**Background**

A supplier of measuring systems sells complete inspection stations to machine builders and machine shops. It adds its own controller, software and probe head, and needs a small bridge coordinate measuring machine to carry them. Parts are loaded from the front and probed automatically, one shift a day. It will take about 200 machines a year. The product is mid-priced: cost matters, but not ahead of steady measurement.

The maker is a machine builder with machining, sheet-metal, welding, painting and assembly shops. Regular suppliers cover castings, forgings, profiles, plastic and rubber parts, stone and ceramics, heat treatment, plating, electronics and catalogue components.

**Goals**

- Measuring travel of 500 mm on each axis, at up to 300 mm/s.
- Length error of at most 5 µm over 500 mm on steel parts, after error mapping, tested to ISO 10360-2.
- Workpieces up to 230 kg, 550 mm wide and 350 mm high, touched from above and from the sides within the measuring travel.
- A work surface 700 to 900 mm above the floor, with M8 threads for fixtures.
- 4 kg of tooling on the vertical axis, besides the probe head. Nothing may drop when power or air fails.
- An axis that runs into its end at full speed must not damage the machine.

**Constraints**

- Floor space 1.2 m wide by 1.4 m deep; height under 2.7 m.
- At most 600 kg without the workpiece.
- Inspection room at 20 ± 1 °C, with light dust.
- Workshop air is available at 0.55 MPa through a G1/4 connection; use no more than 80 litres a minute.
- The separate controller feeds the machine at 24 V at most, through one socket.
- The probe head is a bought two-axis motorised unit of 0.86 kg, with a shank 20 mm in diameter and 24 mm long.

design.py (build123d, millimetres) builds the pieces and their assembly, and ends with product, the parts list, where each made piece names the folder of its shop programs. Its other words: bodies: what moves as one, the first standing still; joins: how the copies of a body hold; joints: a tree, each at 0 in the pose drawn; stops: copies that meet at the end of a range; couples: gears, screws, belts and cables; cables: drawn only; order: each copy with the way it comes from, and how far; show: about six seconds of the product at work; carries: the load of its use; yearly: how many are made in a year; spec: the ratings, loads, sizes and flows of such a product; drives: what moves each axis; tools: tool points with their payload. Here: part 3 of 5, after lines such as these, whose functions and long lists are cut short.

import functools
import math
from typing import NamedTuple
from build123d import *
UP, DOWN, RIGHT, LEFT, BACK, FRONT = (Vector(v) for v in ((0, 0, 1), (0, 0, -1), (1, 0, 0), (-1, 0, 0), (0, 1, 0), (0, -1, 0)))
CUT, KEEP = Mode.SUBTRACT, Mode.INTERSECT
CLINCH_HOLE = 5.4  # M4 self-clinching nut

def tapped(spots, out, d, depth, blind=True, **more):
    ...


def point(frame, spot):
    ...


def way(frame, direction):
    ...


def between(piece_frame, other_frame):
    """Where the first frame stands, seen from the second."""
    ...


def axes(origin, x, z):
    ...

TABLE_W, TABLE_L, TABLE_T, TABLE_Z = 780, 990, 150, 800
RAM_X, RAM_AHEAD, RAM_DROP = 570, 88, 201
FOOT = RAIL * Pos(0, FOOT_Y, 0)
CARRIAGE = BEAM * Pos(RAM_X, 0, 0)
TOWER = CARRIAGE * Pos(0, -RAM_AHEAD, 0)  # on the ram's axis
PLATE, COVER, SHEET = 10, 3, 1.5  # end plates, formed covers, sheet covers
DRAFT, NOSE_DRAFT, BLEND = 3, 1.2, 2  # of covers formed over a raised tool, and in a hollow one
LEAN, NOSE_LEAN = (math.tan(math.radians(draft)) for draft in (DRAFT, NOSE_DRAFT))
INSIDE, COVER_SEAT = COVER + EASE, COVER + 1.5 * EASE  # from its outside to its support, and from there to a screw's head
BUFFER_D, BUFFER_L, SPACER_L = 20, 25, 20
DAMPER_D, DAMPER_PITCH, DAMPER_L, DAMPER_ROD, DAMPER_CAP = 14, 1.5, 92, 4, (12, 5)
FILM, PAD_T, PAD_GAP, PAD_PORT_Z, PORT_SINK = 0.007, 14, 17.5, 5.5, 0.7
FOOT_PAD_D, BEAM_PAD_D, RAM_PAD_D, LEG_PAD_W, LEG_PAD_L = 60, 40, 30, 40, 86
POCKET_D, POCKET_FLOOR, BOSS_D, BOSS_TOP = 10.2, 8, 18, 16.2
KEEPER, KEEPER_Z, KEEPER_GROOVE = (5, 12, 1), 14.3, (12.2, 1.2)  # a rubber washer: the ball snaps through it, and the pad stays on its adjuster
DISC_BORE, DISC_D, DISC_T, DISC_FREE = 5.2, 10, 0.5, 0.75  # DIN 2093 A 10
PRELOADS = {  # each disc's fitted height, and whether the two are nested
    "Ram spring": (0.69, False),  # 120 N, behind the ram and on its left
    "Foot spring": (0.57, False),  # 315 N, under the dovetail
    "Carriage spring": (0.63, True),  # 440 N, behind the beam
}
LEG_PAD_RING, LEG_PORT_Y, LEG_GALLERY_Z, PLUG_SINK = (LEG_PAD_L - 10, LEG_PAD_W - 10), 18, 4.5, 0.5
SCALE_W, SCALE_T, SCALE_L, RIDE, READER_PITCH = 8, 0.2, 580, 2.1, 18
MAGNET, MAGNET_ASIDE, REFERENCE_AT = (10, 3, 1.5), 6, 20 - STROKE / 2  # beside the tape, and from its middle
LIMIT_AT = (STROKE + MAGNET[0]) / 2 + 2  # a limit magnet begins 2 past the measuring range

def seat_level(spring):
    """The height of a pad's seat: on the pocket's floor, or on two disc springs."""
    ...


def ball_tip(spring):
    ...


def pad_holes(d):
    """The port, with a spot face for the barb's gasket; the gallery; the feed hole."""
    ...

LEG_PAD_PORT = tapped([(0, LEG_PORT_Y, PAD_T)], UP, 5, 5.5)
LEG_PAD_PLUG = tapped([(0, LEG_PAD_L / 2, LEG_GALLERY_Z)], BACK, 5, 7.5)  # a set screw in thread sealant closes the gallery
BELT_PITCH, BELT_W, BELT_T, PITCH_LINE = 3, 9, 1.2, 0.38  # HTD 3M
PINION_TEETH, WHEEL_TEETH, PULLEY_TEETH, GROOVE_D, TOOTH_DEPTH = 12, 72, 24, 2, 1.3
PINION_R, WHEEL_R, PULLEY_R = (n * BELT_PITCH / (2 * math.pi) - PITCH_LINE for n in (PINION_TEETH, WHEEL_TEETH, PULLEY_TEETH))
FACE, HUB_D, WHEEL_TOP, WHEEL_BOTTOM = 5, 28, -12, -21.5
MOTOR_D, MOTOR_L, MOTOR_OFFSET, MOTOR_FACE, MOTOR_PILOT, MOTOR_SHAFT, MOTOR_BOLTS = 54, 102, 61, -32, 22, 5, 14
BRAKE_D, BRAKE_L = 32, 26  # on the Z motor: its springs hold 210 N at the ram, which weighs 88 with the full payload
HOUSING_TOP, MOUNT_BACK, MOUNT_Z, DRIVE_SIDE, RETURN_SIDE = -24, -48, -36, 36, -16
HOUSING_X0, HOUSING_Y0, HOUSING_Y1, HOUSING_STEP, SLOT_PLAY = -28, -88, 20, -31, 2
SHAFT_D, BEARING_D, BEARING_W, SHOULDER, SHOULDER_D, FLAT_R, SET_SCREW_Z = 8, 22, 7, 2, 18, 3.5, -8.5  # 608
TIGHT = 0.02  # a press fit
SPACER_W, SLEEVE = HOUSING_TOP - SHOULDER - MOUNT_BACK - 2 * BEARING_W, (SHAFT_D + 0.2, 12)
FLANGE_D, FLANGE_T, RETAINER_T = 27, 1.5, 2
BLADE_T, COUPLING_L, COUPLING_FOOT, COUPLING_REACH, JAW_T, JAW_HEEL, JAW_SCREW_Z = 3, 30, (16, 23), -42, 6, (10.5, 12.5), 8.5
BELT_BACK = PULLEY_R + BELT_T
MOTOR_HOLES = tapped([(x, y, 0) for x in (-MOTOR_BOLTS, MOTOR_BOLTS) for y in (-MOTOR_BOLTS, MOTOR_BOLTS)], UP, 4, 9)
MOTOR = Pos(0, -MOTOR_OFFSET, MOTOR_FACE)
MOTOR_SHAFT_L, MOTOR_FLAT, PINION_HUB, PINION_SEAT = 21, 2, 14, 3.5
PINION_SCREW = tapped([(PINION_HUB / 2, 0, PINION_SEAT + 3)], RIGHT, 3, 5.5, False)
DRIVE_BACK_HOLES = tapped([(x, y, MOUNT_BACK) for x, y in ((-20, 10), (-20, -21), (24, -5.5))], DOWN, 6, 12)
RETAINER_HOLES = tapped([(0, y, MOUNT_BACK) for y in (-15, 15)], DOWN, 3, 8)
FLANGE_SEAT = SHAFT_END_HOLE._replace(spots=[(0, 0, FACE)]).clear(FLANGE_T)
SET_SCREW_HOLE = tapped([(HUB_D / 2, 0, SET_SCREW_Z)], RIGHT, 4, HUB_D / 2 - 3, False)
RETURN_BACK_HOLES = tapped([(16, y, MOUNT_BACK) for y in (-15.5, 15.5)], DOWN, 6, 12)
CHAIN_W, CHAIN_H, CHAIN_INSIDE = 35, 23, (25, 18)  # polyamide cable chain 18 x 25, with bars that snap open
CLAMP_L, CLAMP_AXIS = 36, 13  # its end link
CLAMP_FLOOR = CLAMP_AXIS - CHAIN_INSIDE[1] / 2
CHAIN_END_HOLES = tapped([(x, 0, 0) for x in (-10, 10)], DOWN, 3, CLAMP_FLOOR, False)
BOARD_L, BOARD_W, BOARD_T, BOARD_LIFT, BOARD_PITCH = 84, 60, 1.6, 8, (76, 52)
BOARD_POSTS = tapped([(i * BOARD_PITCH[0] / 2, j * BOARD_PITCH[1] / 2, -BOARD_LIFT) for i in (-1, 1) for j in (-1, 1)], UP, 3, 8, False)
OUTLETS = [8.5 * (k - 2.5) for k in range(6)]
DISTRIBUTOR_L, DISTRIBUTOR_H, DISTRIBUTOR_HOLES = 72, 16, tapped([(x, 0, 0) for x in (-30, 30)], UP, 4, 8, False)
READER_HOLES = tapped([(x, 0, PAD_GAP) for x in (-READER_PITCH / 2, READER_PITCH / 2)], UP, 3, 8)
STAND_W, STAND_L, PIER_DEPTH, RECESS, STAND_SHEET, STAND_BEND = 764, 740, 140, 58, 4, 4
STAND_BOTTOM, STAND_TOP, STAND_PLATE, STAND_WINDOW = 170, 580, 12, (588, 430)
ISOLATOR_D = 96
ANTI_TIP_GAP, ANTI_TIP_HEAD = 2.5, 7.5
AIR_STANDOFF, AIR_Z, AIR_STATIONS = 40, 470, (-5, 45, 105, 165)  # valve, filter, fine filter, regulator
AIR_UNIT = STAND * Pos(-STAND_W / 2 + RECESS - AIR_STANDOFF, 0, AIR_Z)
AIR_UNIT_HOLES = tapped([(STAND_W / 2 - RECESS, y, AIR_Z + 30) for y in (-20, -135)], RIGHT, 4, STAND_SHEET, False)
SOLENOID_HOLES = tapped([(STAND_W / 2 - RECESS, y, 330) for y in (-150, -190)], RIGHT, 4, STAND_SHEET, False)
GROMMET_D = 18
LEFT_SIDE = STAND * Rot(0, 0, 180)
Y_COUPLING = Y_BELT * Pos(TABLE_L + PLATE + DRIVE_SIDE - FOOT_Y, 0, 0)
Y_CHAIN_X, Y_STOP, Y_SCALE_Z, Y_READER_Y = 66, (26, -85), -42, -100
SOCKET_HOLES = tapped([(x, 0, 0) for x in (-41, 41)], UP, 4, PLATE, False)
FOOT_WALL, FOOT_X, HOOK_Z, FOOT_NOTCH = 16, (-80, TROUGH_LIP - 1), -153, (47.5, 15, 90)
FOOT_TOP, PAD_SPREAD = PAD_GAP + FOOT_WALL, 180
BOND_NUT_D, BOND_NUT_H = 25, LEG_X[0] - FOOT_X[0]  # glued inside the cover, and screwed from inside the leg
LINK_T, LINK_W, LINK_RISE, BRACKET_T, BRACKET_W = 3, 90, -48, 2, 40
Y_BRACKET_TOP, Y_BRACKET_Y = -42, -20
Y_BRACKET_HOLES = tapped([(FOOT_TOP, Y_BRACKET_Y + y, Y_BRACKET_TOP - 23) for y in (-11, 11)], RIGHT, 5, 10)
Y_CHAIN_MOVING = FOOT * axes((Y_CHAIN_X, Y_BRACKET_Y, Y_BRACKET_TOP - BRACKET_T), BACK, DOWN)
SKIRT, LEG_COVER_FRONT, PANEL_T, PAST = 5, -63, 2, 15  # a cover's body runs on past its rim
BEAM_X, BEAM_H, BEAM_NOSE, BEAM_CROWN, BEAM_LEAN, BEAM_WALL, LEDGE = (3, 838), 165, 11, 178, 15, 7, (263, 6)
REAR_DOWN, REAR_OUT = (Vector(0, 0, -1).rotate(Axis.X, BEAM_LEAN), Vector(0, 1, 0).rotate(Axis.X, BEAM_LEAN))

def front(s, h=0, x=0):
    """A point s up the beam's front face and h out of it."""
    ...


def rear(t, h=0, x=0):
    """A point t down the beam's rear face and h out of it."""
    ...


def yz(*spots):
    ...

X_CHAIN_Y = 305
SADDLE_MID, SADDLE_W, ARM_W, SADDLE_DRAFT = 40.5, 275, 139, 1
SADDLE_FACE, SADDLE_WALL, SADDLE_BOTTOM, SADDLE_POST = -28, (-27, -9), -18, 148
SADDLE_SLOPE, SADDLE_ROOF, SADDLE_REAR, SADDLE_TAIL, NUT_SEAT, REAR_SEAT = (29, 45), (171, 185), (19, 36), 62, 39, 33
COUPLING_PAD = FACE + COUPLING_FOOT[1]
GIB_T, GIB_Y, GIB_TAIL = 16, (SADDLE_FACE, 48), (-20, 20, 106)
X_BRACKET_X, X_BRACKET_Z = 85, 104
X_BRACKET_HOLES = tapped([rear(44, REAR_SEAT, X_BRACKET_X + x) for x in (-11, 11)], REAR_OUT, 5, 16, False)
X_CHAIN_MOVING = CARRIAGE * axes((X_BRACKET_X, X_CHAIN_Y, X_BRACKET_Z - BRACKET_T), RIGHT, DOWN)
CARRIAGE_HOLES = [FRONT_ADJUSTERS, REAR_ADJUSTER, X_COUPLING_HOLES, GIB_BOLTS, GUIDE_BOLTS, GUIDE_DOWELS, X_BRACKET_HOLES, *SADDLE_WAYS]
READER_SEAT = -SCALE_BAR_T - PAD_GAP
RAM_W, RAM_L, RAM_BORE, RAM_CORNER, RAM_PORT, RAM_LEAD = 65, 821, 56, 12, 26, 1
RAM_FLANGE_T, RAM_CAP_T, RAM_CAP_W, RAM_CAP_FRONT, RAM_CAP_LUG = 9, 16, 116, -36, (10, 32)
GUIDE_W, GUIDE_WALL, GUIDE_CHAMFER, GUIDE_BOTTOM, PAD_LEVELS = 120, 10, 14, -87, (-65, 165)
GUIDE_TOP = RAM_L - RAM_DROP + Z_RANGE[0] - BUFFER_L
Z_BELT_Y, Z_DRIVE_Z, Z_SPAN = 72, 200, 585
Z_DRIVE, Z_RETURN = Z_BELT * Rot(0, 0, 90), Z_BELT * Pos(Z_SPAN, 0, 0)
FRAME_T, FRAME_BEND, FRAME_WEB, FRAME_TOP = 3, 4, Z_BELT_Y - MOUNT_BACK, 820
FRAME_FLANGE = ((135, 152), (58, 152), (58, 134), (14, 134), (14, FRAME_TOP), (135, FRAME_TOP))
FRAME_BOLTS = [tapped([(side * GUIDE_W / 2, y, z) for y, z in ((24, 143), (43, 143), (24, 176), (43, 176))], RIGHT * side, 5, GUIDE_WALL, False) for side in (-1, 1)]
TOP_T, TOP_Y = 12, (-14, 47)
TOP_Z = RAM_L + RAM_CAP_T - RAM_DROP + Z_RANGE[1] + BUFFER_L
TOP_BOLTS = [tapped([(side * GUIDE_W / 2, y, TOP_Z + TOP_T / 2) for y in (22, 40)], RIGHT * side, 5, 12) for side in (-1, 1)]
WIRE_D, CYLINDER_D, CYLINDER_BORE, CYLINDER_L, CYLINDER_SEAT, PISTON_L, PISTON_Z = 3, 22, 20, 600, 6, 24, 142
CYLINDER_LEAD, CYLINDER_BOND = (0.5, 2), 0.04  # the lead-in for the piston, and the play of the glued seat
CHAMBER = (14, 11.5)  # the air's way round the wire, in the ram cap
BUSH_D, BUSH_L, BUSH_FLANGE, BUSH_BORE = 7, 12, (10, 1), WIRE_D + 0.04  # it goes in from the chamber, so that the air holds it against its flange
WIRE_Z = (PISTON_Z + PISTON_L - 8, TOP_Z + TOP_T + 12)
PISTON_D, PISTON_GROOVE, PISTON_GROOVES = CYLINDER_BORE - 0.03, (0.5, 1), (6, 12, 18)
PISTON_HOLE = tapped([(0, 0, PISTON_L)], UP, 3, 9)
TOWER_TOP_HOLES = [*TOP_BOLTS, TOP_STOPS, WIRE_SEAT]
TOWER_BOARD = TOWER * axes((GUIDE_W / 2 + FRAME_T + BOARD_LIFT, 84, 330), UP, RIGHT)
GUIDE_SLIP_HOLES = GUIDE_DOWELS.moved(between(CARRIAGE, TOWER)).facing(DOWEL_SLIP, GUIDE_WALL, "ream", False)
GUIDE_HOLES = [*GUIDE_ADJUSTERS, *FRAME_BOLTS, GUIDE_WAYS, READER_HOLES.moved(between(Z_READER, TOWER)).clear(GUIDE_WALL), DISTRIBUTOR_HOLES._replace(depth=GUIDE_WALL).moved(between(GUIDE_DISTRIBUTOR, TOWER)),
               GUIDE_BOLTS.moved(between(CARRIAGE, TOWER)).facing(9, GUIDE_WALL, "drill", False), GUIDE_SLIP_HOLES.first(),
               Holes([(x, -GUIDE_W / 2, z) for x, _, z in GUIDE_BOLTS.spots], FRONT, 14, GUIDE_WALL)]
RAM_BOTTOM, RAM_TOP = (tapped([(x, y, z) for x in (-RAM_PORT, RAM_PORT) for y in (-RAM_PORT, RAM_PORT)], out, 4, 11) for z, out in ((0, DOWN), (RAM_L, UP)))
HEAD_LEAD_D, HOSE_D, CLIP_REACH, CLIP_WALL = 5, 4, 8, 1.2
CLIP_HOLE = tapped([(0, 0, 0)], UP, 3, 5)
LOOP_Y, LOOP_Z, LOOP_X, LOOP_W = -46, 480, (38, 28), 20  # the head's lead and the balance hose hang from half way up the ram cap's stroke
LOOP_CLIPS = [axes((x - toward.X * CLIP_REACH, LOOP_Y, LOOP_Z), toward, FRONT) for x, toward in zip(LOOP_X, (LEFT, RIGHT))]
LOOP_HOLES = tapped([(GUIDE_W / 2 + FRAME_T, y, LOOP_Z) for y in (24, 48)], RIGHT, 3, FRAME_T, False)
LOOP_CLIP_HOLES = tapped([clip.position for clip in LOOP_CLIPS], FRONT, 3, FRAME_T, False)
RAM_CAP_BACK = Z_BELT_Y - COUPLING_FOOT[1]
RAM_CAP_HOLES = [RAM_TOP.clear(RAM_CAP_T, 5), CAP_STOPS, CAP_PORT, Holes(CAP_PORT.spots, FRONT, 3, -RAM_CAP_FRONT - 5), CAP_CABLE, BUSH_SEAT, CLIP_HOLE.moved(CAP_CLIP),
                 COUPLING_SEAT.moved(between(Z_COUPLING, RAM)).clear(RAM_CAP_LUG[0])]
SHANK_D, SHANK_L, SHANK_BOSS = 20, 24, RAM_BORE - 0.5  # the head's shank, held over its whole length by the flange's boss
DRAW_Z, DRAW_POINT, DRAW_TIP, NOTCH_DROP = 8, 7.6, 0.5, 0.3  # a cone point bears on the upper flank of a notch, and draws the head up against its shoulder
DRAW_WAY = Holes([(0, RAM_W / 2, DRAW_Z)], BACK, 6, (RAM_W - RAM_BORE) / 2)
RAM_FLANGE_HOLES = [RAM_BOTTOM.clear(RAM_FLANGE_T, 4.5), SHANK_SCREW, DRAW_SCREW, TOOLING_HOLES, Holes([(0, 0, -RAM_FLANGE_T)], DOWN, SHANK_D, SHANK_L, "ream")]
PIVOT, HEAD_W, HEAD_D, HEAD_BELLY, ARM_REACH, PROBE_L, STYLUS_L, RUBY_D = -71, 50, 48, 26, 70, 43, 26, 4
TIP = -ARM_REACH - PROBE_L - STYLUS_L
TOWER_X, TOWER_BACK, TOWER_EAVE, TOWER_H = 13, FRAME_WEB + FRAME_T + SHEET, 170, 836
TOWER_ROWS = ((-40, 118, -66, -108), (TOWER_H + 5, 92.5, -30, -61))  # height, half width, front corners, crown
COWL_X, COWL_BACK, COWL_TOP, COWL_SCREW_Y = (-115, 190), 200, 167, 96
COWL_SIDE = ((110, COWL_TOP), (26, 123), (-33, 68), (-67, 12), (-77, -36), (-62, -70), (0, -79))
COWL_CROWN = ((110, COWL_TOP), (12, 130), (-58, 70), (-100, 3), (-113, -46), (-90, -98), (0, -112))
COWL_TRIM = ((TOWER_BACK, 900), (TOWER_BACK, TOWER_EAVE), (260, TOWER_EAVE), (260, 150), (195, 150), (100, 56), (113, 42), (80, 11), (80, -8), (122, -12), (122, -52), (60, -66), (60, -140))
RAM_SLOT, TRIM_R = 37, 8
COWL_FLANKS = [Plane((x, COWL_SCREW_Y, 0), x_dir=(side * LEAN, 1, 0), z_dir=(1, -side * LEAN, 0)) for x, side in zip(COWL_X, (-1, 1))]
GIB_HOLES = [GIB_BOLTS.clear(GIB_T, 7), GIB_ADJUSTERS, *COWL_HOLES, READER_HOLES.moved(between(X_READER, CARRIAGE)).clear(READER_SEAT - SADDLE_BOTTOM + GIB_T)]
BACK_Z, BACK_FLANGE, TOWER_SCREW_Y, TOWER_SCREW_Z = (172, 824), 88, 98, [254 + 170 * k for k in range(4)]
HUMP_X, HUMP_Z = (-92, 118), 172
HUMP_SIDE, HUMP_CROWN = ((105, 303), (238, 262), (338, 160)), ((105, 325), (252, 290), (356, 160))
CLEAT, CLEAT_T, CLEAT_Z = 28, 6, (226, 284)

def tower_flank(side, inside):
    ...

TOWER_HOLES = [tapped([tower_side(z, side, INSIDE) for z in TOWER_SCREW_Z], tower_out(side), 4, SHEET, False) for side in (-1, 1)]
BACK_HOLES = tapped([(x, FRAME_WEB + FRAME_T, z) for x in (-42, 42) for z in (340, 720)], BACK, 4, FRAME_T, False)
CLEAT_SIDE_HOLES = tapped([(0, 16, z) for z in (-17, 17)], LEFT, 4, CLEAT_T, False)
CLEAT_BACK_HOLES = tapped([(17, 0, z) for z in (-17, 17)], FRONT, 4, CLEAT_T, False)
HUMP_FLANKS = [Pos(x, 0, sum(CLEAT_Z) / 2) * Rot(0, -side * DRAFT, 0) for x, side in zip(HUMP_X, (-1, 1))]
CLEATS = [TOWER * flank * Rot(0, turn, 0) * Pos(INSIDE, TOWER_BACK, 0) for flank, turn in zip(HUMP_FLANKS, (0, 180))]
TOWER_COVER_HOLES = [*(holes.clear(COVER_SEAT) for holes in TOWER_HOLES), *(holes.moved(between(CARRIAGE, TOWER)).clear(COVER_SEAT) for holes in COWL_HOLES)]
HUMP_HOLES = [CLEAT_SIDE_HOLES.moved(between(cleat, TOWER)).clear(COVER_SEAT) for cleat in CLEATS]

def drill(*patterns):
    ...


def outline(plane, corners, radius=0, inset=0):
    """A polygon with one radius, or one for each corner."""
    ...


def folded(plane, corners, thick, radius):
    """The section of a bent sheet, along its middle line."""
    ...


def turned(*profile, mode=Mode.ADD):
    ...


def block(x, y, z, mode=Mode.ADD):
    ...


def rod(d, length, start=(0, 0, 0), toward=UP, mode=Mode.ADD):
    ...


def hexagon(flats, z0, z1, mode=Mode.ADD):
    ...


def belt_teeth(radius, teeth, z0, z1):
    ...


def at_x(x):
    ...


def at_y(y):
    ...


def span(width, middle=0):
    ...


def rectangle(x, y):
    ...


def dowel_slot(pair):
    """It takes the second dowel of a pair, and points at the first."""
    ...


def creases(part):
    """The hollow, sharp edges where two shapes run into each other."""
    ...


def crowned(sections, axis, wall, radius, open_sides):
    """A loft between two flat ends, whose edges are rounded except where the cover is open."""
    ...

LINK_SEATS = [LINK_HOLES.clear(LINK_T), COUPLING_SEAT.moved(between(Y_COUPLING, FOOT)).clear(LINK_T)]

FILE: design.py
def make_y_link():
    m, tip = LINK_T / 2, point(between(Y_COUPLING, FOOT), (0, -BELT_BACK - BLADE_T, COUPLING_FOOT[1]))
    with BuildPart() as link:
        extrude(folded(Plane.XZ, [(tip.X, tip.Z - m), (LINK_RISE, tip.Z - m), (LINK_RISE, HOOK_Z - m), (FOOT_TOP - 8, HOOK_Z - m)], LINK_T, LINK_T), LINK_W / 2, both=True)
        drill(*LINK_SEATS)
    return link.part


Y_BRACKET_SEATS = [Y_BRACKET_HOLES.clear(BRACKET_T), CHAIN_END_HOLES.moved(between(Y_CHAIN_MOVING, FOOT)).clear(BRACKET_T)]
X_BRACKET_SEATS = [X_BRACKET_HOLES.clear(BRACKET_T), CHAIN_END_HOLES.moved(between(X_CHAIN_MOVING, CARRIAGE)).clear(BRACKET_T)]


def make_y_chain_bracket():
    m = BRACKET_T / 2
    line = [(FOOT_TOP + m, Y_BRACKET_TOP - 34), (FOOT_TOP + m, Y_BRACKET_TOP - m), (Y_CHAIN_X + CHAIN_W / 2, Y_BRACKET_TOP - m)]
    with BuildPart() as bracket:
        extrude(folded(at_y(Y_BRACKET_Y), line, BRACKET_T, BRACKET_T), BRACKET_W / 2, both=True)
        drill(*Y_BRACKET_SEATS)
    return bracket.part


# ---------------------------------------------------------------- carriage
def make_x_chain_bracket():
    m = BRACKET_T / 2
    top = rear(34, REAR_SEAT + m)
    knee = top + REAR_DOWN * (X_BRACKET_Z - m - top.Z) / REAR_DOWN.Z
    with BuildPart() as bracket:
        extrude(folded(at_x(X_BRACKET_X), [*yz(top, knee), (X_CHAIN_Y + CHAIN_W / 2, knee.Z)], BRACKET_T, BRACKET_T), BRACKET_W / 2, both=True)
        drill(*X_BRACKET_SEATS)
    return bracket.part


def slope_at(h, y=None, z=None):
    """Where the line h off the front face has this y, or this z."""
    rise = BEAM_NOSE + h * math.sqrt(2)
    return (y, y + rise) if z is None else (z - rise, z)


def rear_at(h, z):
    top = rear(0, h)
    return top.Y + REAR_DOWN.Y * (z - top.Z) / REAR_DOWN.Z, z


@functools.cache
def carriage_casting():
    """A saddle over the beam: wide at the two lower pads, narrow over the top. The mould parts across its middle."""
    inner, outer, bottom, face = *SADDLE_SLOPE, SADDLE_BOTTOM - 4, SADDLE_FACE - 3
    wide = [(SADDLE_WALL[0], bottom), (SADDLE_WALL[1], bottom), slope_at(inner, SADDLE_WALL[1]), *yz(front(60, inner), front(60, outer)), slope_at(outer, SADDLE_WALL[0])]
    arm = [(face, bottom), (SADDLE_WALL[1], bottom), slope_at(inner, SADDLE_WALL[1]), *yz(front(92, inner), front(94, COUPLING_PAD - 2.5), front(128, COUPLING_PAD - 2.5), front(130, inner)), slope_at(inner, z=SADDLE_ROOF[0]),
           rear_at(SADDLE_REAR[0], SADDLE_ROOF[0]), *yz(*(rear(SADDLE_TAIL, h) for h in SADDLE_REAR)), rear_at(SADDLE_REAR[1], SADDLE_ROOF[1]), slope_at(outer, z=SADDLE_ROOF[1]),
           slope_at(outer, SADDLE_WALL[1] - 3), (SADDLE_WALL[1] - 3, SADDLE_POST), (face, SADDLE_POST)]
    rib = [slope_at(outer - 5, SADDLE_WALL[1] - 10), slope_at(outer - 5, z=SADDLE_POST - 8), (SADDLE_WALL[1] - 10, SADDLE_POST - 8)]
    with BuildPart() as saddle:
        for out in (LEFT, RIGHT):
            extrude(outline(at_x(SADDLE_MID), wide, 4), SADDLE_W / 2, dir=out, taper=SADDLE_DRAFT)
            extrude(outline(at_x(SADDLE_MID), arm, [4, 4, 4, 3, 0, 0, 3, 4, 4, 4, 4, 12, 12, 4, 4, 4]), ARM_W / 2, dir=out, taper=SADDLE_DRAFT)
            extrude(outline(at_x(SADDLE_MID), rib), 5, dir=out, taper=SADDLE_DRAFT)
        fillet(creases(saddle.part).filter_by_position(Axis.X, *span(16, SADDLE_MID)), 3)
    return saddle.part


def make_carriage():
    seats = ([(-50, -50), (50, -50), (50, SADDLE_BOTTOM), (-50, SADDLE_BOTTOM)], rectangle((-50, SADDLE_FACE), (-50, 200)),
             yz(front(85, COUPLING_PAD), front(135, COUPLING_PAD), front(135), front(85)), yz(rear(-40, REAR_SEAT), rear(80, REAR_SEAT), rear(80, 50), rear(-40, 50)))
    with BuildPart() as carriage:
        add(carriage_casting())
        for seat in seats:
            extrude(outline(at_x(SADDLE_MID), seat), SADDLE_W, both=True, mode=CUT)
        drill(*CARRIAGE_HOLES)
    return carriage.part


def make_gib():
    """It closes the carriage under the beam, and its tail carries the X reader."""
    (y0, y1), (t0, t1, end) = GIB_Y, GIB_TAIL
    left, right = ([(x - side * (INSIDE - LEAN * (y + RAM_AHEAD - COWL_SCREW_Y)), y) for y in GIB_Y] for x, side in zip(COWL_X, (-1, 1)))
    with BuildPart() as gib:
        extrude(outline(Plane.XY.offset(SADDLE_BOTTOM), [left[0], *right, (t1, y1), (t1, end), (t0, end), (t0, y1), left[1]], [5, 5, 5, 11, 5, 5, 11, 5]), GIB_T, dir=DOWN)
        block((t0 - 20, t1 + 20), (end - 24, end), (READER_SEAT, SADDLE_BOTTOM), CUT)
        drill(*GIB_HOLES)
    return gib.part


def make_ram_guide():
    w, c = GUIDE_W / 2, GUIDE_CHAMFER
    with BuildPart() as guide:
        with BuildSketch(Plane.XY.offset(GUIDE_BOTTOM)):
            add(outline(Plane.XY, [(c - w, -w), (w - c, -w), (w, c - w), (w, w), (-w, w), (-w, c - w)], 2))
            add(outline(Plane.XY, rectangle(span(GUIDE_W - 2 * GUIDE_WALL), span(GUIDE_W - 2 * GUIDE_WALL)), [14, 14, 3, 3]), mode=CUT)
        extrude(amount=GUIDE_TOP - GUIDE_BOTTOM)
        extrude(dowel_slot(GUIDE_SLIP_HOLES), -GUIDE_WALL, mode=CUT)
        drill(*GUIDE_HOLES)
    return guide.part


Z_DRIVE_SEATS, Z_RETURN_SEATS = (holes.moved(between(frame, TOWER)).clear(FRAME_T) for holes, frame in ((DRIVE_BACK_HOLES, Z_DRIVE), (RETURN_BACK_HOLES, Z_RETURN)))
TOWER_BOARD_HOLES = BOARD_POSTS._replace(depth=FRAME_T).moved(between(TOWER_BOARD, TOWER))


def make_tower_frame():
    x, y = (GUIDE_W + FRAME_T) / 2, FRAME_WEB + FRAME_T / 2
    with BuildPart() as frame:
        extrude(folded(Plane.XY, [(-x, -40), (-x, y), (x, y), (x, -40)], FRAME_T, FRAME_BEND), FRAME_TOP, dir=UP)
        extrude(outline(Plane.YZ, FRAME_FLANGE, 3), GUIDE_W, both=True, mode=KEEP)
        with BuildSketch(at_y(FRAME_WEB)):  # for the motor and the bearing retainer
            with Locations((0, Z_DRIVE_Z + MOTOR_OFFSET)):
                Circle(MOTOR_D / 2 + 3)
            with Locations((0, Z_DRIVE_Z)):
                SlotOverall(2 * HOUSING_Y1 + 2, BEARING_D + 6, rotation=90)
        extrude(amount=FRAME_T, dir=BACK, mode=CUT)
        drill(*(holes.clear(FRAME_T) for holes in FRAME_BOLTS + TOP_BOLTS), Z_DRIVE_SEATS, Z_RETURN_SEATS, BACK_HOLES._replace(d=CLINCH_HOLE, kind="drill"), TOWER_BOARD_HOLES, LOOP_HOLES)
    return frame.part


def make_loop_bracket():
    x, y = GUIDE_W / 2 + 1.5 * FRAME_T, LOOP_Y + FRAME_T / 2
    line = [(x, LOOP_HOLES.spots[1][1] + 8), (x, y), (LOOP_CLIPS[1].position.X - 6, y)]
    with BuildPart() as bracket:
        extrude(folded(Plane.XY.offset(LOOP_Z), line, FRAME_T, FRAME_BEND), LOOP_W / 2, both=True)
        drill(LOOP_HOLES.clear(FRAME_T), LOOP_CLIP_HOLES)
    return bracket.part


def make_tower_top():
    with BuildPart() as top:
        block(span(GUIDE_W), TOP_Y, (TOP_Z, TOP_Z + TOP_T))
        drill(*TOWER_TOP_HOLES)
    return top.part


CLEAT_SEATS = [CLEAT_BACK_HOLES.moved(between(cleat, TOWER)).clear(SHEET) for cleat in CLEATS]


def make_tower_back():
    with BuildPart() as back:
        for inside, mode in ((0, Mode.ADD), (SHEET, CUT)):
            with BuildPart(mode=mode) as tray:
                block(span(400), (BACK_FLANGE, TOWER_BACK - inside), (BACK_Z[0] - 9, BACK_Z[1] + 9))
                for side in (-1, 1):
                    split(bisect_by=tower_flank(side, INSIDE + inside), keep=Keep.BOTTOM)
                fillet(tray.faces().sort_by(Axis.Y)[-1].edges().sort_by(SortBy.LENGTH)[-2:], 2 * SHEET - inside)
        block(span(400), span(400), BACK_Z, KEEP)
        extrude(outline(at_y(TOWER_BACK), rectangle((-40, 86), (BACK_Z[0] - 20, 300)), 6), SHEET, dir=FRONT, mode=CUT)
        drill(*(holes._replace(d=CLINCH_HOLE, kind="drill") for holes in TOWER_HOLES), BACK_HOLES.clear(SHEET), *CLEAT_SEATS, Z_RETURN_SEATS.facing(12, SHEET, "drill", False))
    return back.part


def make_cover_cleat():
    with BuildPart() as cleat:
        section = [(0, 0), (CLEAT, 0), (CLEAT, CLEAT_T), (CLEAT_T, CLEAT_T), (CLEAT_T, CLEAT), (0, CLEAT)]
        extrude(outline(Plane.XY, section, 1), (CLEAT_Z[1] - CLEAT_Z[0]) / 2, both=True)
        drill(CLEAT_SIDE_HOLES, CLEAT_BACK_HOLES)
    return cleat.part


@functools.cache
def tower_cover_body(wall=0):
    """The tapered tower and the cowl round the carriage, running on past their trimmed edge."""
    far, sections, forward, backward = COWL_BACK + 20, [], Vector(-1, -LEAN), Vector(1, -LEAN)
    middle = Plane((sum(COWL_X) / 2, COWL_SCREW_Y, 0), x_dir=BACK, z_dir=RIGHT)
    for plane, nose, grow in ((COWL_FLANKS[0], COWL_SIDE, 1.07), (middle, COWL_CROWN, 1), (COWL_FLANKS[1], COWL_SIDE, 1.07)):
        guide = Edge.make_spline([Vector(*p) for p in nose], [forward, backward])
        line = [Vector(*p) + guide.tangent_at(Vector(*p)).rotate(Axis.Z, 90) * wall * grow for p in nose]
        with BuildSketch(plane.location * Pos(-COWL_SCREW_Y, 0, 0)) as section:
            with BuildLine():
                Spline(*line, tangents=(forward, backward))
                Polyline(line[-1], line[-1] + backward * (far + wall - line[-1].X), line[0] - forward * (far + wall - line[0].X), line[0])
            make_face()
        sections.append(section.sketch)
    cowl = crowned(sections, Axis.X, wall, 10, lambda p: p.Y > COWL_BACK + 10)
    with BuildPart() as body:
        for z, half, corner, crown in TOWER_ROWS:
            r = (half**2 + (corner - crown) ** 2) / (2 * (corner - crown))
            with BuildSketch(Plane.XY.offset(z)), Locations((TOWER_X, crown + r + far / 2)):
                SlotCenterToCenter(far, 2 * (r - wall), rotation=90)
        loft(ruled=True)
        roof = Plane((0, TOWER_BACK, TOWER_H - wall), z_dir=(0, -LEAN, 1))
        for plane in (tower_flank(-1, wall), tower_flank(1, wall), roof, Plane((0, far - 5, 0), z_dir=BACK)):
            split(bisect_by=plane, keep=Keep.BOTTOM)
        fillet(body.edges().filter_by(lambda e: e.length > TOWER_H and e.center().Y < 0), 9 - wall)
        fillet(body.faces().sort_by(Axis.Z)[-1].edges().filter_by(lambda e: e.center().Y < COWL_BACK), 7 - wall)
        add(cowl)
        fillet(creases(body.part), BLEND + wall)
    return body.part


def tower_trim():
    """What stays of the formed shell, seen from the side."""
    return outline(Plane.YZ, [*COWL_TRIM, (-200, COWL_TRIM[-1][1]), (-200, COWL_TRIM[0][1])], TRIM_R)


def ram_slot():
    return outline(Plane.XY.offset(GUIDE_BOTTOM), rectangle(span(2 * RAM_SLOT), (-RAM_SLOT, COWL_BACK)), TRIM_R)


def make_tower_cover():
    with BuildPart() as cover:
        add(tower_cover_body())
        add(tower_cover_body(COVER), mode=CUT)
        split(bisect_by=at_y(COWL_BACK))
        extrude(tower_trim(), COWL_BACK, both=True, mode=KEEP)
        extrude(ram_slot(), 40, dir=DOWN, mode=CUT)
        drill(*TOWER_COVER_HOLES)
    return cover.part

@functools.cache
def motor_cover_body(wall=0):
    sections = []
    level = sum(CLEAT_Z) / 2
    for place, arc, grow in ((HUMP_FLANKS[0], HUMP_SIDE, 1.12), (Pos(sum(HUMP_X) / 2, 0, level), HUMP_CROWN, 1), (HUMP_FLANKS[1], HUMP_SIDE, 1.12)):
        with BuildSketch(place * Pos(0, 0, -level) * Plane.YZ.location) as section:
            with BuildLine():
                ThreePointArc(*arc)
                Polyline(arc[-1], (arc[0][0] - PAST, arc[-1][1]), arc[0])
            make_face()
            if wall:
                offset(amount=-wall * grow)
        sections.append(section.sketch)
    return crowned(sections, Axis.X, wall, 7, lambda p: p.Y < TOWER_BACK or p.Z < HUMP_Z)


def make_motor_cover():
    with BuildPart() as cover:
        add(motor_cover_body())
        add(motor_cover_body(COVER), mode=CUT)
        block(span(400), (TOWER_BACK + 0.5, 400), (HUMP_Z, 400), KEEP)
        drill(*HUMP_HOLES)
    return cover.part


# ---------------------------------------------------------------- ram and balance
def ram_section(stock=0):
    with BuildSketch() as section:
        Rectangle(RAM_W + 2 * stock, RAM_W + 2 * stock)
        chamfer(section.vertices(), 1 + 2 * stock)
        with BuildSketch(mode=CUT) as bore:
            Rectangle(RAM_BORE, RAM_BORE)
            chamfer(bore.vertices(), RAM_CORNER)
    return section.sketch


def make_ram():
    with BuildPart() as ram:
        extrude(ram_section(), RAM_L)
        for side in (RIGHT, BACK, LEFT, FRONT):  # a chamfer leads each face in between its pads
            split(bisect_by=Plane(side * RAM_W / 2 + UP * RAM_LEAD, z_dir=side + DOWN), keep=Keep.BOTTOM)
        drill(RAM_BOTTOM, RAM_TOP, DRAW_WAY)
    return ram.part


def make_ram_cap():
    with BuildPart() as cap:
        extrude(outline(Plane.XY.offset(RAM_L), rectangle(span(RAM_CAP_W), (RAM_CAP_FRONT, RAM_CAP_BACK)), 3), RAM_CAP_LUG[1])
        block(span(RAM_CAP_W), (RAM_CAP_FRONT, RAM_CAP_BACK - RAM_CAP_LUG[0]), (RAM_L + RAM_CAP_T, RAM_L + RAM_CAP_LUG[1]), CUT)
        rod(CYLINDER_D + CYLINDER_BOND, CYLINDER_SEAT, (0, 0, RAM_L), mode=CUT)
        rod(*CHAMBER, (0, 0, RAM_L), mode=CUT)
        drill(*RAM_CAP_HOLES)
    return cap.part


def make_ram_flange():
    with BuildPart() as flange:
        with BuildSketch() as plan:
            Rectangle(RAM_W, RAM_W)
            chamfer(plan.vertices(), 1)
        extrude(amount=-RAM_FLANGE_T)
        rod(SHANK_BOSS, SHANK_L - RAM_FLANGE_T)
        drill(*RAM_FLANGE_HOLES)
    return flange.part


def make_balance_cylinder():
    """Honed tube, open below. Air over the piston lifts the cap, and so the ram: 0.16 MPa with the head, 0.29 with 4 kg more."""
    r, (flare, lead) = CYLINDER_BORE / 2, CYLINDER_LEAD
    with BuildPart() as tube:
        turned((r, lead), (r + flare, 0), (CYLINDER_D / 2, 0), (CYLINDER_D / 2, CYLINDER_L), (r, CYLINDER_L))
    return tube.part


def make_balance_piston():
    r = PISTON_D / 2
    with BuildPart() as piston:
        turned((0, 0), (r - 0.5, 0), (r, 0.5), (r, PISTON_L - 0.5), (r - 0.5, PISTON_L), (0, PISTON_L))
        for z in PISTON_GROOVES:
            turned(*rectangle((r - PISTON_GROOVE[0], r), span(PISTON_GROOVE[1], z)), mode=CUT)
        drill(PISTON_HOLE)
    return piston.part


def make_wire_bush():
    r, (flange, under) = (BUSH_D + TIGHT) / 2, BUSH_FLANGE
    with BuildPart() as bush:
        turned((BUSH_BORE / 2, -under), (flange / 2, -under), (flange / 2, 0), (r, 0), (r, BUSH_L - under - 0.5), (r - 0.5, BUSH_L - under), (BUSH_BORE / 2, BUSH_L - under))
    return bush.part


def make_balance_wire():
    with BuildPart() as wire:
        rod(WIRE_D, WIRE_Z[1] - WIRE_Z[0])
    return wire.part


def make_junction_board():
    with BuildPart() as board:
        with BuildSketch():
            RectangleRounded(BOARD_L, BOARD_W, 2)
            with GridLocations(*BOARD_PITCH, 2, 2):
                Circle(1.6, mode=CUT)
        extrude(amount=BOARD_T)
    return board.part


# ---------------------------------------------------------------- bought parts
def make_cap_screw(d, length):
    head, key = {3: (5.5, 2.5), 4: (7, 3), 5: (8.5, 4), 6: (10, 5), 8: (13, 6)}[d]
    with BuildPart() as screw:
        turned((0, -length), (0.4 * d, -length), (d / 2, 0.1 * d - length), (d / 2, 0), (head / 2, 0), (head / 2, 0.9 * d), (head / 2 - 0.1 * d, d), (0, d))
        hexagon(key, d / 2, d, CUT)
    return screw.part


def make_button_screw(length):  # M4
    with BuildPart() as screw:
        with BuildSketch(Plane.XZ):
            with BuildLine():
                Polyline((1.6, 2.2), (0, 2.2), (0, -length), (1.6, -length), (2, 0.4 - length), (2, 0), (3.8, 0), (3.8, 0.35))
                RadiusArc((3.8, 0.35), (1.6, 2.2), -4.5)
            make_face()
        revolve(axis=Axis.Z)
        hexagon(2.5, 0.9, 2.2, CUT)
    return screw.part


def make_set_screw(d, length):
    with BuildPart() as screw:
        turned((0, -length), (0.38 * d, -length), (d / 2, 0.12 * d - length), (d / 2, 0), (0, 0))
        hexagon(d / 2, -0.58 * d, 0, CUT)
    return screw.part


def make_cone_point_screw(d, length):
    with BuildPart() as screw:
        turned((0, -length), (DRAW_TIP, -length), (d / 2, d / 2 - DRAW_TIP - length), (d / 2, 0), (0, 0))
        hexagon(d / 2, -0.58 * d, 0, CUT)
    return screw.part


def make_hex_bolt():  # M12 x 80
    with BuildPart() as bolt:
        hexagon(18, 0, ANTI_TIP_HEAD)
        rod(12, 80, toward=DOWN)
    return bolt.part


def make_nut(d, flats, height):
    with BuildPart() as nut:
        hexagon(flats, 0, height)
        rod(d, height, mode=CUT)
    return nut.part


def make_ring(inner, outer, width):
    with BuildPart() as ring:
        turned(*rectangle((inner / 2, outer / 2), (0, width)))
    return ring.part


def make_pin(d, length, toward=UP):
    with BuildPart() as pin:
        rod(d, length, toward=toward)
        chamfer(pin.edges().filter_by(GeomType.CIRCLE), 0.1 * d)
    return pin.part


def make_e_clip():
    with BuildPart() as clip:
        turned(*rectangle((2, 4.5), (0, 0.7)))
        block((0, 5), span(3.4), (0, 0.7), CUT)
    return clip.part


def make_clinch_nut():
    with BuildPart() as nut:
        turned((2, -0.9), (CLINCH_HOLE / 2, -0.9), (CLINCH_HOLE / 2, 0), (3.95, 0), (3.95, 2), (2, 2))
    return nut.part


def spacer_thread(d, length):
    return tapped([(0, 0, length)], UP, d, min(length - 1, 8), False)


def make_spacer(d, flats, length):
    with BuildPart() as spacer:
        hexagon(flats, 0, length)
        rod(d, 6, toward=DOWN)
        drill(spacer_thread(d, length))
    return spacer.part


def make_buffer():
    with BuildPart() as buffer:
        turned((0, -8), (3, -8), (3, 0), (BUFFER_D / 2, 0), (BUFFER_D / 2, BUFFER_L - 2), (BUFFER_D / 2 - 2, BUFFER_L), (0, BUFFER_L))
    return buffer.part


def make_damper():
    with BuildPart() as damper:
        turned((0, -DAMPER_L), (DAMPER_D / 2 - 1, -DAMPER_L), (DAMPER_D / 2, 1 - DAMPER_L), (DAMPER_D / 2, -1), (DAMPER_D / 2 - 1, 0), (0, 0))
        hexagon(6, -DAMPER_L, 5 - DAMPER_L, CUT)
    return damper.part


def make_damper_rod(stroke):
    """It is drawn out, as its spring holds it."""
    with BuildPart() as plunger:
        rod(DAMPER_ROD, stroke)
        rod(*DAMPER_CAP, (0, 0, stroke))
    return plunger.part


def make_disc_spring(name):
    """As fitted: it is DISC_FREE high when free."""
    height = PRELOADS[name][0]
    with BuildPart() as disc:
        turned((DISC_D / 2, 0), (DISC_D / 2, DISC_T), (DISC_BORE / 2, height), (DISC_BORE / 2, height - DISC_T))
    return disc.part


def make_magnet():
    with BuildPart() as magnet:
        block(span(MAGNET[0]), span(MAGNET[1]), (0, MAGNET[2]))
    return magnet.part


BOND_NUT_THREAD = tapped([(0, 0, BOND_NUT_H)], UP, 4, BOND_NUT_H - 0.5, False)


def make_bonding_nut():
    with BuildPart() as nut:
        rod(BOND_NUT_D, 1.2)
        rod(10, BOND_NUT_H)
        drill(BOND_NUT_THREAD)
    return nut.part


def make_levelling_mount():
    with BuildPart() as mount:
        turned((0, 0), (50, 0), (50, 12), (22, 26), (10, 26), (10, 85), (0, 85))
    return mount.part


def make_isolator():
    r, h = ISOLATOR_D / 2, TABLE_Z - TABLE_T - STAND_TOP
    with BuildPart() as isolator:
        turned((0, -STAND_PLATE), (6, -STAND_PLATE), (6, 0), (r, 0), (r, 28), (r - 4, 32), (r - 4, h - 8), (r - 2, h - 6), (r - 2, h), (0, h))
    return isolator.part


def make_motor():
    with BuildPart() as motor:
        turned((0, -MOTOR_L), (MOTOR_D / 2 - 2, -MOTOR_L), (MOTOR_D / 2, 2 - MOTOR_L), (MOTOR_D / 2, 0), (MOTOR_PILOT / 2, 0), (MOTOR_PILOT / 2, 2), (MOTOR_SHAFT / 2 + 0.05, 2), (MOTOR_SHAFT / 2 + 0.05, -20), (0, -20))
        drill(MOTOR_HOLES)
    return motor.part


def make_brake():
    with BuildPart() as brake:
        rod(BRAKE_D, BRAKE_L, (0, 0, -MOTOR_L), DOWN)
        chamfer(brake.edges().sort_by(Axis.Z)[0], 1)
    return brake.part


def make_motor_shaft():
    with BuildPart() as shaft:
        rod(MOTOR_SHAFT, MOTOR_SHAFT_L + 19.9, (0, 0, -19.9))
        block((MOTOR_FLAT, MOTOR_SHAFT), span(MOTOR_SHAFT), (PINION_SEAT, MOTOR_SHAFT_L), CUT)
    return shaft.part


def make_pinion():
    z0, z1 = WHEEL_BOTTOM - MOTOR_FACE, WHEEL_TOP - MOTOR_FACE
    with BuildPart() as pinion:
        rod(2 * PINION_R, z1 - z0, (0, 0, z0))
        belt_teeth(PINION_R, PINION_TEETH, z0, z1)
        rod(15, 1, (0, 0, z1))
        rod(15, 1, (0, 0, z0), DOWN)
        rod(PINION_HUB, z0 - PINION_SEAT, (0, 0, PINION_SEAT))
        rod(MOTOR_SHAFT + TIGHT, MOTOR_SHAFT_L, mode=CUT)
        drill(PINION_SCREW)
    return pinion.part


def make_belt(far, radii, z):
    """The belt's back; its teeth lie in the pulleys' grooves and aren't drawn."""
    lean = math.asin((radii[0] - radii[1]) / far)
    with BuildPart() as belt:
        with BuildSketch(Plane.XY.offset(z - BELT_W / 2)):
            for grow, mode in ((BELT_T, Mode.ADD), (0, CUT)):
                a, b = (r + grow for r in radii)
                ends = [[(x + r * math.sin(lean), side * r * math.cos(lean)) for side in (1, -1)] for x, r in ((0, a), (far, b))]
                with BuildLine():
                    ThreePointArc(ends[0][0], (-a, 0), ends[0][1])
                    Line(ends[0][1], ends[1][1])
                    ThreePointArc(ends[1][1], (far + b, 0), ends[1][0])
                    Line(ends[1][0], ends[0][0])
                make_face(mode=mode)
        extrude(amount=BELT_W)
    return belt.part


def make_scale():
    with BuildPart() as scale:
        block(span(SCALE_L), span(SCALE_W), (0, SCALE_T))
    return scale.part


def make_reader():
    with BuildPart() as reader:
        block(span(40), span(16), (SCALE_T + RIDE, PAD_GAP))
        chamfer(reader.edges().filter_by(Axis.Z), 1)
        drill(READER_HOLES)
    return reader.part


def make_barb():
    with BuildPart() as barb:
        hexagon(7, 0, 3)
        turned((1, -4), (2.5, -4), (2.5, 0), (1.5, 3), (1.5, 6), (1.8, 6), (1.4, 9), (1, 9))
        rod(2, 4, mode=CUT)
    return barb.part


def make_hose_branch(*stubs):
    with BuildPart() as branch:
        block(span(12), span(12), (2, PAD_GAP))
        for out in stubs:
            rod(3, 11, (0, 0, PAD_PORT_Z + 1), out)
    return branch.part


def make_blanking_plug(d, depth):
    with BuildPart() as plug:
        turned((0, -depth), (d / 2, -depth), (d / 2, 6), (d / 2 + 1, 6), (d / 2 + 1, 10), (0, 10))
    return plug.part


def make_cable_clip(d):
    start = (CLIP_REACH, -4, d / 2 + CLIP_WALL)
    with BuildPart() as clip:
        block((-3.5, CLIP_REACH), span(8), (0, 2 * CLIP_WALL))
        rod(d + 2 * CLIP_WALL - 0.1, 8, start, BACK)
        rod(d, 8, start, BACK, CUT)
        drill(CLIP_HOLE.clear(2 * CLIP_WALL))
    return clip.part


def make_distributor():
    with BuildPart() as distributor:
        block(span(DISTRIBUTOR_L), span(16), (0, DISTRIBUTOR_H))
        for out in (LEFT, RIGHT):
            rod(10, 4, out * DISTRIBUTOR_L / 2 + UP * DISTRIBUTOR_H / 2, out)
            rod(6, 6, out * (DISTRIBUTOR_L / 2 - 2) + UP * DISTRIBUTOR_H / 2, out, CUT)
        for x in OUTLETS:
            rod(8, 4, (x, 0, DISTRIBUTOR_H))
            rod(4, 10, (x, 0, DISTRIBUTOR_H + 4), DOWN, CUT)
        drill(DISTRIBUTOR_HOLES.clear(DISTRIBUTOR_H))
    return distributor.part


def make_balance_regulator():
    with BuildPart() as regulator:
        block(span(72), span(36), (0, DISTRIBUTOR_H))
        rod(30, 44, (8, 0, 0))
        rod(20, 62, (8, 0, 0))
        block((-24, -9), span(20), (0, 40))  # its pressure switch
        drill(DISTRIBUTOR_HOLES.clear(DISTRIBUTOR_H))
    return regulator.part


def make_grommet(wall):
    r = GROMMET_D / 2
    with BuildPart() as grommet:
        turned((r - 2.5, 2), (r + 3, 2), (r + 3, 0), (r, 0), (r, -wall), (r + 1, -wall), (r, -wall - 2), (r - 2.5, -wall - 2))
    return grommet.part


def make_chain_end():
    with BuildPart() as end:
        block(span(CLAMP_L), span(CHAIN_W), (0, CLAMP_AXIS + CHAIN_H / 2))
        block(span(CLAMP_L), span(CHAIN_INSIDE[0]), (CLAMP_FLOOR, 2 * CLAMP_AXIS), CUT)  # open, so that leads are laid in with their plugs
        drill(CHAIN_END_HOLES)
    return end.part


def make_socket():
    with BuildPart() as socket:
        block(span(92), span(43), (0, 4))
        block(span(72), span(43), (0, 58))
        block(span(64), span(35), (50, 58), CUT)
        block(span(64), span(35), (0, 30), CUT)
        drill(SOCKET_HOLES.clear(4))
    return socket.part


AIR_UNIT_SEATS = AIR_UNIT_HOLES.moved(between(LEFT_SIDE, AIR_UNIT)).clear(3)
SOLENOID_SEATS = SOLENOID_HOLES.clear(4)


def make_air_unit():
    """Shut-off valve, two filters and regulator in a row; its inlet is G1/4."""
    with BuildPart() as unit:
        for y in AIR_STATIONS:
            block(span(40), span(40, y), span(36))
        chamfer(unit.edges().filter_by(Axis.Z), 5)
        rod(22, AIR_STATIONS[-1] - AIR_STATIONS[0] + 60, (0, AIR_STATIONS[0] - 30, 0), BACK)
        rod(34, 22, (0, AIR_STATIONS[-1], 18))
        rod(14, 32, (0, AIR_STATIONS[-1], 0), LEFT)
        block((AIR_STANDOFF - 3, AIR_STANDOFF), (10, 145), (-10, 40))
        for y in AIR_STATIONS[1:3]:
            block((0, AIR_STANDOFF), span(20, y), span(16))
            rod(36, 14, (0, y, -18), DOWN)
        drill(AIR_UNIT_SEATS)
    return unit.part


def make_air_knob():
    with BuildPart() as knob:
        rod(30, 8)
        block(span(12), span(38), (0, 24))
        fillet(knob.faces().sort_by(Axis.Z)[-1].edges(), 3)
    return knob.part


def make_filter_bowl():
    with BuildPart() as bowl:
        rod(32, 52, toward=DOWN)
        fillet(bowl.edges().sort_by(Axis.Z)[0], 9)
        rod(27, 44, toward=DOWN, mode=CUT)
        rod(8, 10, (0, 0, -51), DOWN)
    return bowl.part


def make_gauge():
    with BuildPart() as gauge:
        turned((0, 0), (23, 0), (23, 20), (24.5, 20), (24.5, 25), (22, 25), (22, 23.5), (0, 23.5))
    return gauge.part


def make_solenoid_valve():
    x, z = STAND_W / 2 - RECESS, SOLENOID_HOLES.spots[0][2]
    with BuildPart() as valve:
        block((x, x + 4), span(54, -170), span(30, z))
        block((x, x + 30), span(28, -170), (z - 35, z + 35))
        rod(24, 30, (x + 16, -170, z + 35))  # its pressure switch
        drill(SOLENOID_SEATS)
    return valve.part


def make_head_mount():
    top = -RAM_FLANGE_T - PIVOT
    with BuildPart() as mount:
        rod(HEAD_D - 2, 3, (0, 0, top), DOWN)
        rod(SHANK_D - 0.02, SHANK_L, (0, 0, top))
        block(span(SHANK_D), (SHANK_D / 2 - 1, SHANK_D), (top, top + RAM_FLANGE_T), CUT)
        y, z = DRAW_POINT - NOTCH_DROP, DRAW_Z - NOTCH_DROP - PIVOT
        extrude(outline(Plane.YZ, [(y, z), (y + 4, z - 4), (y + 4, z + 4)]), SHANK_D / 2, both=True, mode=CUT)
        rod(12, 8, (0, 0, top + SHANK_L), DOWN, CUT)  # the socket for its cable
    return mount.part


def make_head_body():
    with BuildPart() as body:
        extrude(outline(Plane.YZ, rectangle(span(HEAD_D), (-HEAD_BELLY, -RAM_FLANGE_T - PIVOT - 3.1)), [22, 22, 0, 0]), HEAD_W / 2, both=True)
        fillet([edge for face in body.faces().filter_by(Axis.X) for edge in face.edges() if edge.center().Z < 50], 5)
    return body.part


def make_head_lamp():
    with BuildPart() as lamp:
        turned((0, 0), (3, 0), (3, 0.6), (2, 1.2), (0, 1.2))
    return lamp.part


PROBE_SEAT, STYLUS_SEAT = tapped([(0, 0, -ARM_REACH)], DOWN, 8, 7), tapped([(0, 0, -ARM_REACH - PROBE_L)], DOWN, 3, 5)


def make_head_arm():
    x = -HEAD_W / 2 - 0.1
    with BuildPart() as arm:
        rod(62, 16, (x, 0, 0), LEFT)
        fillet(arm.faces().sort_by(Axis.X)[0].edges(), 8)
        extrude(outline(Plane.XZ, [(x, 0), (x - 12, 0), (x - 12, -47), (13, -47), (13, -34), (x, -34)], [0, 0, 9, 3, 1, 0]), 12, both=True)
        turned((0, -46), (11, -46), (11, -60), (9, -ARM_REACH), (0, -ARM_REACH))
        drill(PROBE_SEAT)
    return arm.part


def make_probe():
    top, end = -ARM_REACH, -ARM_REACH - PROBE_L
    with BuildPart() as probe:
        turned((0, top + 5), (4, top + 5), (4, top), (6.6, top), (6.6, top - 18), (6, top - 18), (6, top - 19), (6.6, top - 19), (6.6, end + 6), (3.5, end), (0, end))
        drill(STYLUS_SEAT)
    return probe.part


def make_stylus():
    top = -ARM_REACH - PROBE_L
    with BuildPart() as stylus:
        turned((0, top + 3.5), (1.5, top + 3.5), (1.5, top), (2.5, top), (2.5, top - 4), (1, top - 9), (1, TIP), (0, TIP))
        with Locations((0, 0, TIP)):  # the cup in which the ball is cemented
            Sphere(RUBY_D / 2, mode=CUT)
    return stylus.part


def make_ruby():
    with BuildPart() as ruby:
        Sphere(RUBY_D / 2)
    return ruby.part


def make_sphere_base():
    with BuildPart() as base:
        turned((0, -16), (4, -16), (4, 0), (35, 0), (35, 12), (30, 17), (14, 20), (14, 62), (12, 64), (0, 64))
    return base.part


def make_reference_sphere():
    with BuildPart() as post:
        turned((0, 64), (7, 64), (7, 150), (9, 156), (9, 180), (4, 190), (4, 200), (0, 200))
        rod(50, 20, (0, -10, 129), BACK)  # the pivot at which the stem is set over
        rod(18, 32, (0, -16, 129), BACK)
        with Locations((0, 0, 207)):
            Sphere(9.5)
    return post.part


def make_fixture_plate():
    with BuildPart() as plate:
        extrude(outline(Plane.XY, rectangle((0, 97), (0, 250)), 4), 8)
        rod(10, 8, (48, 30, 0), mode=CUT)
    return plate.part


def make_fixture_bracket():
    with BuildPart() as bracket:
        block((-8, 66), (96, 104), (8, 71))
        extrude(outline(Plane.XY.offset(8), [(66, 92), (90, 92), (90, 160), (80, 160), (80, 104), (66, 104)], 1), 121)
    return bracket.part


def make_fixture_block():
    with BuildPart() as body:
        block((20, 44), (112, 140), (8, 146))
        block((44, 78), (124, 160), (8, 132))
        extrude(outline(at_y(160), [(0, 8), (78, 8), (78, 130), (32, 130), (12, 88), (12, 64), (-16, 64), (-16, 20), (0, 20)], 1), 70, dir=BACK)
    return body.part


def make_fixture_lever():
    with BuildPart() as lever:
        turned((0, 0), (4, 0), (4, 62), (11, 84), (11, 94), (7, 101), (0, 101))
    return lever.part


def make_fixture_knob():
    with BuildPart() as knob:
        turned((0, 0), (6, 0), (6, 12), (12, 16), (12, 26), (9, 29), (0, 29))
    return knob.part


# ---------------------------------------------------------------- where everything goes, in the order in which it is put together
PLACES, BODIES, JOINS = {}, {"frame": []}, []


def put(piece, body, places, out=None, travel=60, join=None):
    """One step of the order. Without a direction, the copies come in along their own z."""
    places = places if isinstance(places, list) else [places]
    known = PLACES.setdefault(piece, [])
    names = [f"{piece}-{len(known) + k + 1}" for k in range(len(places))]
    known.extend(places)
    BODIES.setdefault(body, []).extend(names)
    if join:
        JOINS.extend([name, other, join[-1]] for name in names for other in join[:-1])
    return {"put": names, "from": tuple(way(places[0], UP) if out is None else out), "travel": travel}


def last(piece):
    return f"{piece}-{len(PLACES[piece])}"


def together(*steps):
    """The parts of one bought unit."""
    return {**steps[0], "put": [name for step in steps for name in step["put"]]}


def group(name, steps, out=UP, travel=60):
    return [{"group": name, "steps": steps}, {"put": ["@" + name], "from": tuple(out), "travel": travel}]


def screws(size, body, seats, frame=Location(), clear=6):
    name = f"Button screw M4x{size}" if isinstance(size, int) else f"Screw {size}"
    return put(name, body, seats.seats(0, frame), travel=int(name.rpartition("x")[2]) + clear)


def by_path(steps, *moves):
    """The last of these steps, with a way in of several straight moves."""
    return [*steps[:-1], {"put": steps[-1]["put"], "path": [tuple(move) for move in moves]}]


def wound(piece, body, place):
    return {"put": put(piece, body, place)["put"], "in_place": "wound"}


def pad_place(frame, track, out, port):
    return frame * axes(track + out * FILM, port, out)


def air_pad(kind, body, pad, come=None, spring=None):
    """A pad with its hose barb, springs, seat and keeper, snapped onto the ball of an adjuster that is already in."""
    radius = {"Foot pad": FOOT_PAD_D, "Beam pad": BEAM_PAD_D, "Ram pad": RAM_PAD_D}.get(kind, 0) / 2
    port, out = pad_holes(2 * radius)[0] if radius else LEG_PAD_PORT, way(pad, UP)
    steps = [put(kind, body, pad), put("Hose barb", body, port.seats(0, pad), travel=12)]
    if not radius:
        steps.append(put("Set screw M5x5", body, LEG_PAD_PLUG.seats(-PLUG_SINK, pad), travel=12))
    if spring:
        second = Pos(0, 0, POCKET_FLOOR + DISC_T) if PRELOADS[spring][1] else Pos(0, 0, seat_level(spring)) * Rot(180, 0, 0)
        steps += [put(spring, body, pad * place, out, 12) for place in (Pos(0, 0, POCKET_FLOOR), second)]
    steps += [put("Pad seat", body, pad * Pos(0, 0, seat_level(spring)), travel=12), put("Pad keeper", body, pad * Pos(0, 0, KEEPER_Z), travel=6, join=(last(kind), "snap"))]
    built = group(last(kind), steps, -out, 60)
    return built if come is None else by_path(built, -out * (BOSS_TOP - POCKET_FLOOR), come)


def adjusters(body, pads, seat, small=False, spring=None):
    """The ball-ended screws behind pads that face one way, and their lock nuts."""
    screw, nut = ("Small adjuster", "Lock nut M8x1") if small else ("Adjuster", "Lock nut M10x1")
    return [put(screw, body, [pad * Pos(0, 0, ball_tip(spring)) for pad in pads], travel=50), put(nut, body, [pad * Pos(0, 0, seat - FILM) for pad in pads], travel=30)]


def hose_branch(kind, body, frame, track, out, aside, host, come=None):
    """A tee or a cross between two pads, on its adhesive foot; a tee's third stub points aside."""
    step = put(f"Hose {kind}", body, frame * axes(track, aside.cross(out), out), -way(frame, out), 30, (host, "glue"))
    return step if come is None else by_path([step], -way(frame, out) * 4, come)[0]


def scale_with_magnets(body, frame, host):
    """The tape, a magnet that picks its reference mark, and one for each limit."""
    glued = (host, "glue")
    return [put("Scale", body, frame, join=glued), put("Reference magnet", body, frame * Pos(REFERENCE_AT, -MAGNET_ASIDE, 0), travel=10, join=glued),
            put("Limit magnet", body, [frame * Pos(side * LIMIT_AT, MAGNET_ASIDE, 0) for side in (-1, 1)], travel=10, join=glued)]


def damper(axis, body, hole, frame, stand_out):
    """It is screwed through its end plate from outside, and locked there."""
    (place,), (outside,) = hole.seats(stand_out, frame), hole.moved(Pos(-hole.out * PLATE)).facing(0, 0).seats(0, frame)
    return [together(put(f"{axis} damper", body, place, -hole.out, 130), put(f"{axis} damper rod", body, place)), put("Lock nut M14x1.5", body, outside, travel=DAMPER_L)]


def bearing(size, inner_body, outer_body, place, out, housing):
    return together(put(f"Bearing {size} outer ring", outer_body, place, out, 30, (housing, "press")), put(f"Bearing {size} inner ring", inner_body, place))


MOTORS = {"Y": ("Motor", "Motor shaft"), "X": ("Motor", "Motor shaft"), "Z": ("Brake motor", "Brake motor shaft", "Brake")}


def drive_unit(axis, body, frame):
    """Motor, belt reduction and drive pulley. The set screws bear on flats, with thread locker, which is no piece here."""
    spindle, rotor, out, motor = f"{axis} spindle", f"{axis} rotor", way(frame, UP), frame * MOTOR
    steps = [put("Drive housing", body, frame)]
    unit = [put(piece, rotor if "shaft" in piece else body, motor) for piece in MOTORS[axis]]
    housing = last("Drive housing")
    steps += [bearing(608, spindle, body, frame * Pos(0, 0, MOUNT_BACK + BEARING_W + SPACER_W), -out, housing),
              *(put(piece, owner, frame * Pos(0, 0, MOUNT_BACK + BEARING_W), -out, 30) for piece, owner in (("Bearing spacer", body), ("Shaft sleeve", spindle))),
              bearing(608, spindle, body, frame * Pos(0, 0, MOUNT_BACK), -out, housing),
              put("Bearing retainer", body, frame, -out, 20), screws("M3x8", body, RETAINER_HOLES.clear(RETAINER_T), frame),
              put("Drive shaft", spindle, frame, -out, join=(*(name for name in BODIES[spindle] if "ring" in name), "press")),
              *group(f"{axis} motor", [together(*unit), put("Motor pinion", rotor, motor, out, 30),
                                       put("Set screw M3x5", rotor, PINION_SCREW.seats(MOTOR_FLAT + 5 - PINION_HUB / 2, motor), travel=30)], -out),
              screws(16, body, MOTOR_HOLES.clear(HOUSING_TOP - MOTOR_FACE), motor),
              put("Drive wheel", spindle, frame), put("Set screw M4x10", spindle, SET_SCREW_HOLE.seats(FLAT_R + 10 - HUB_D / 2, frame), travel=14),
              wound("Reduction belt", body, frame * Rot(0, 0, -90))]
    return steps


def long_belt(axis, body, frame, drive):
    """It is hooked round the return pulley, slid onto the drive pulley, and kept there by the flange, whose screw has thread locker."""
    return [wound(f"{axis} belt", body, frame), put("Belt flange", f"{axis} spindle", drive, travel=20), screws(8, f"{axis} spindle", FLANGE_SEAT, drive)]
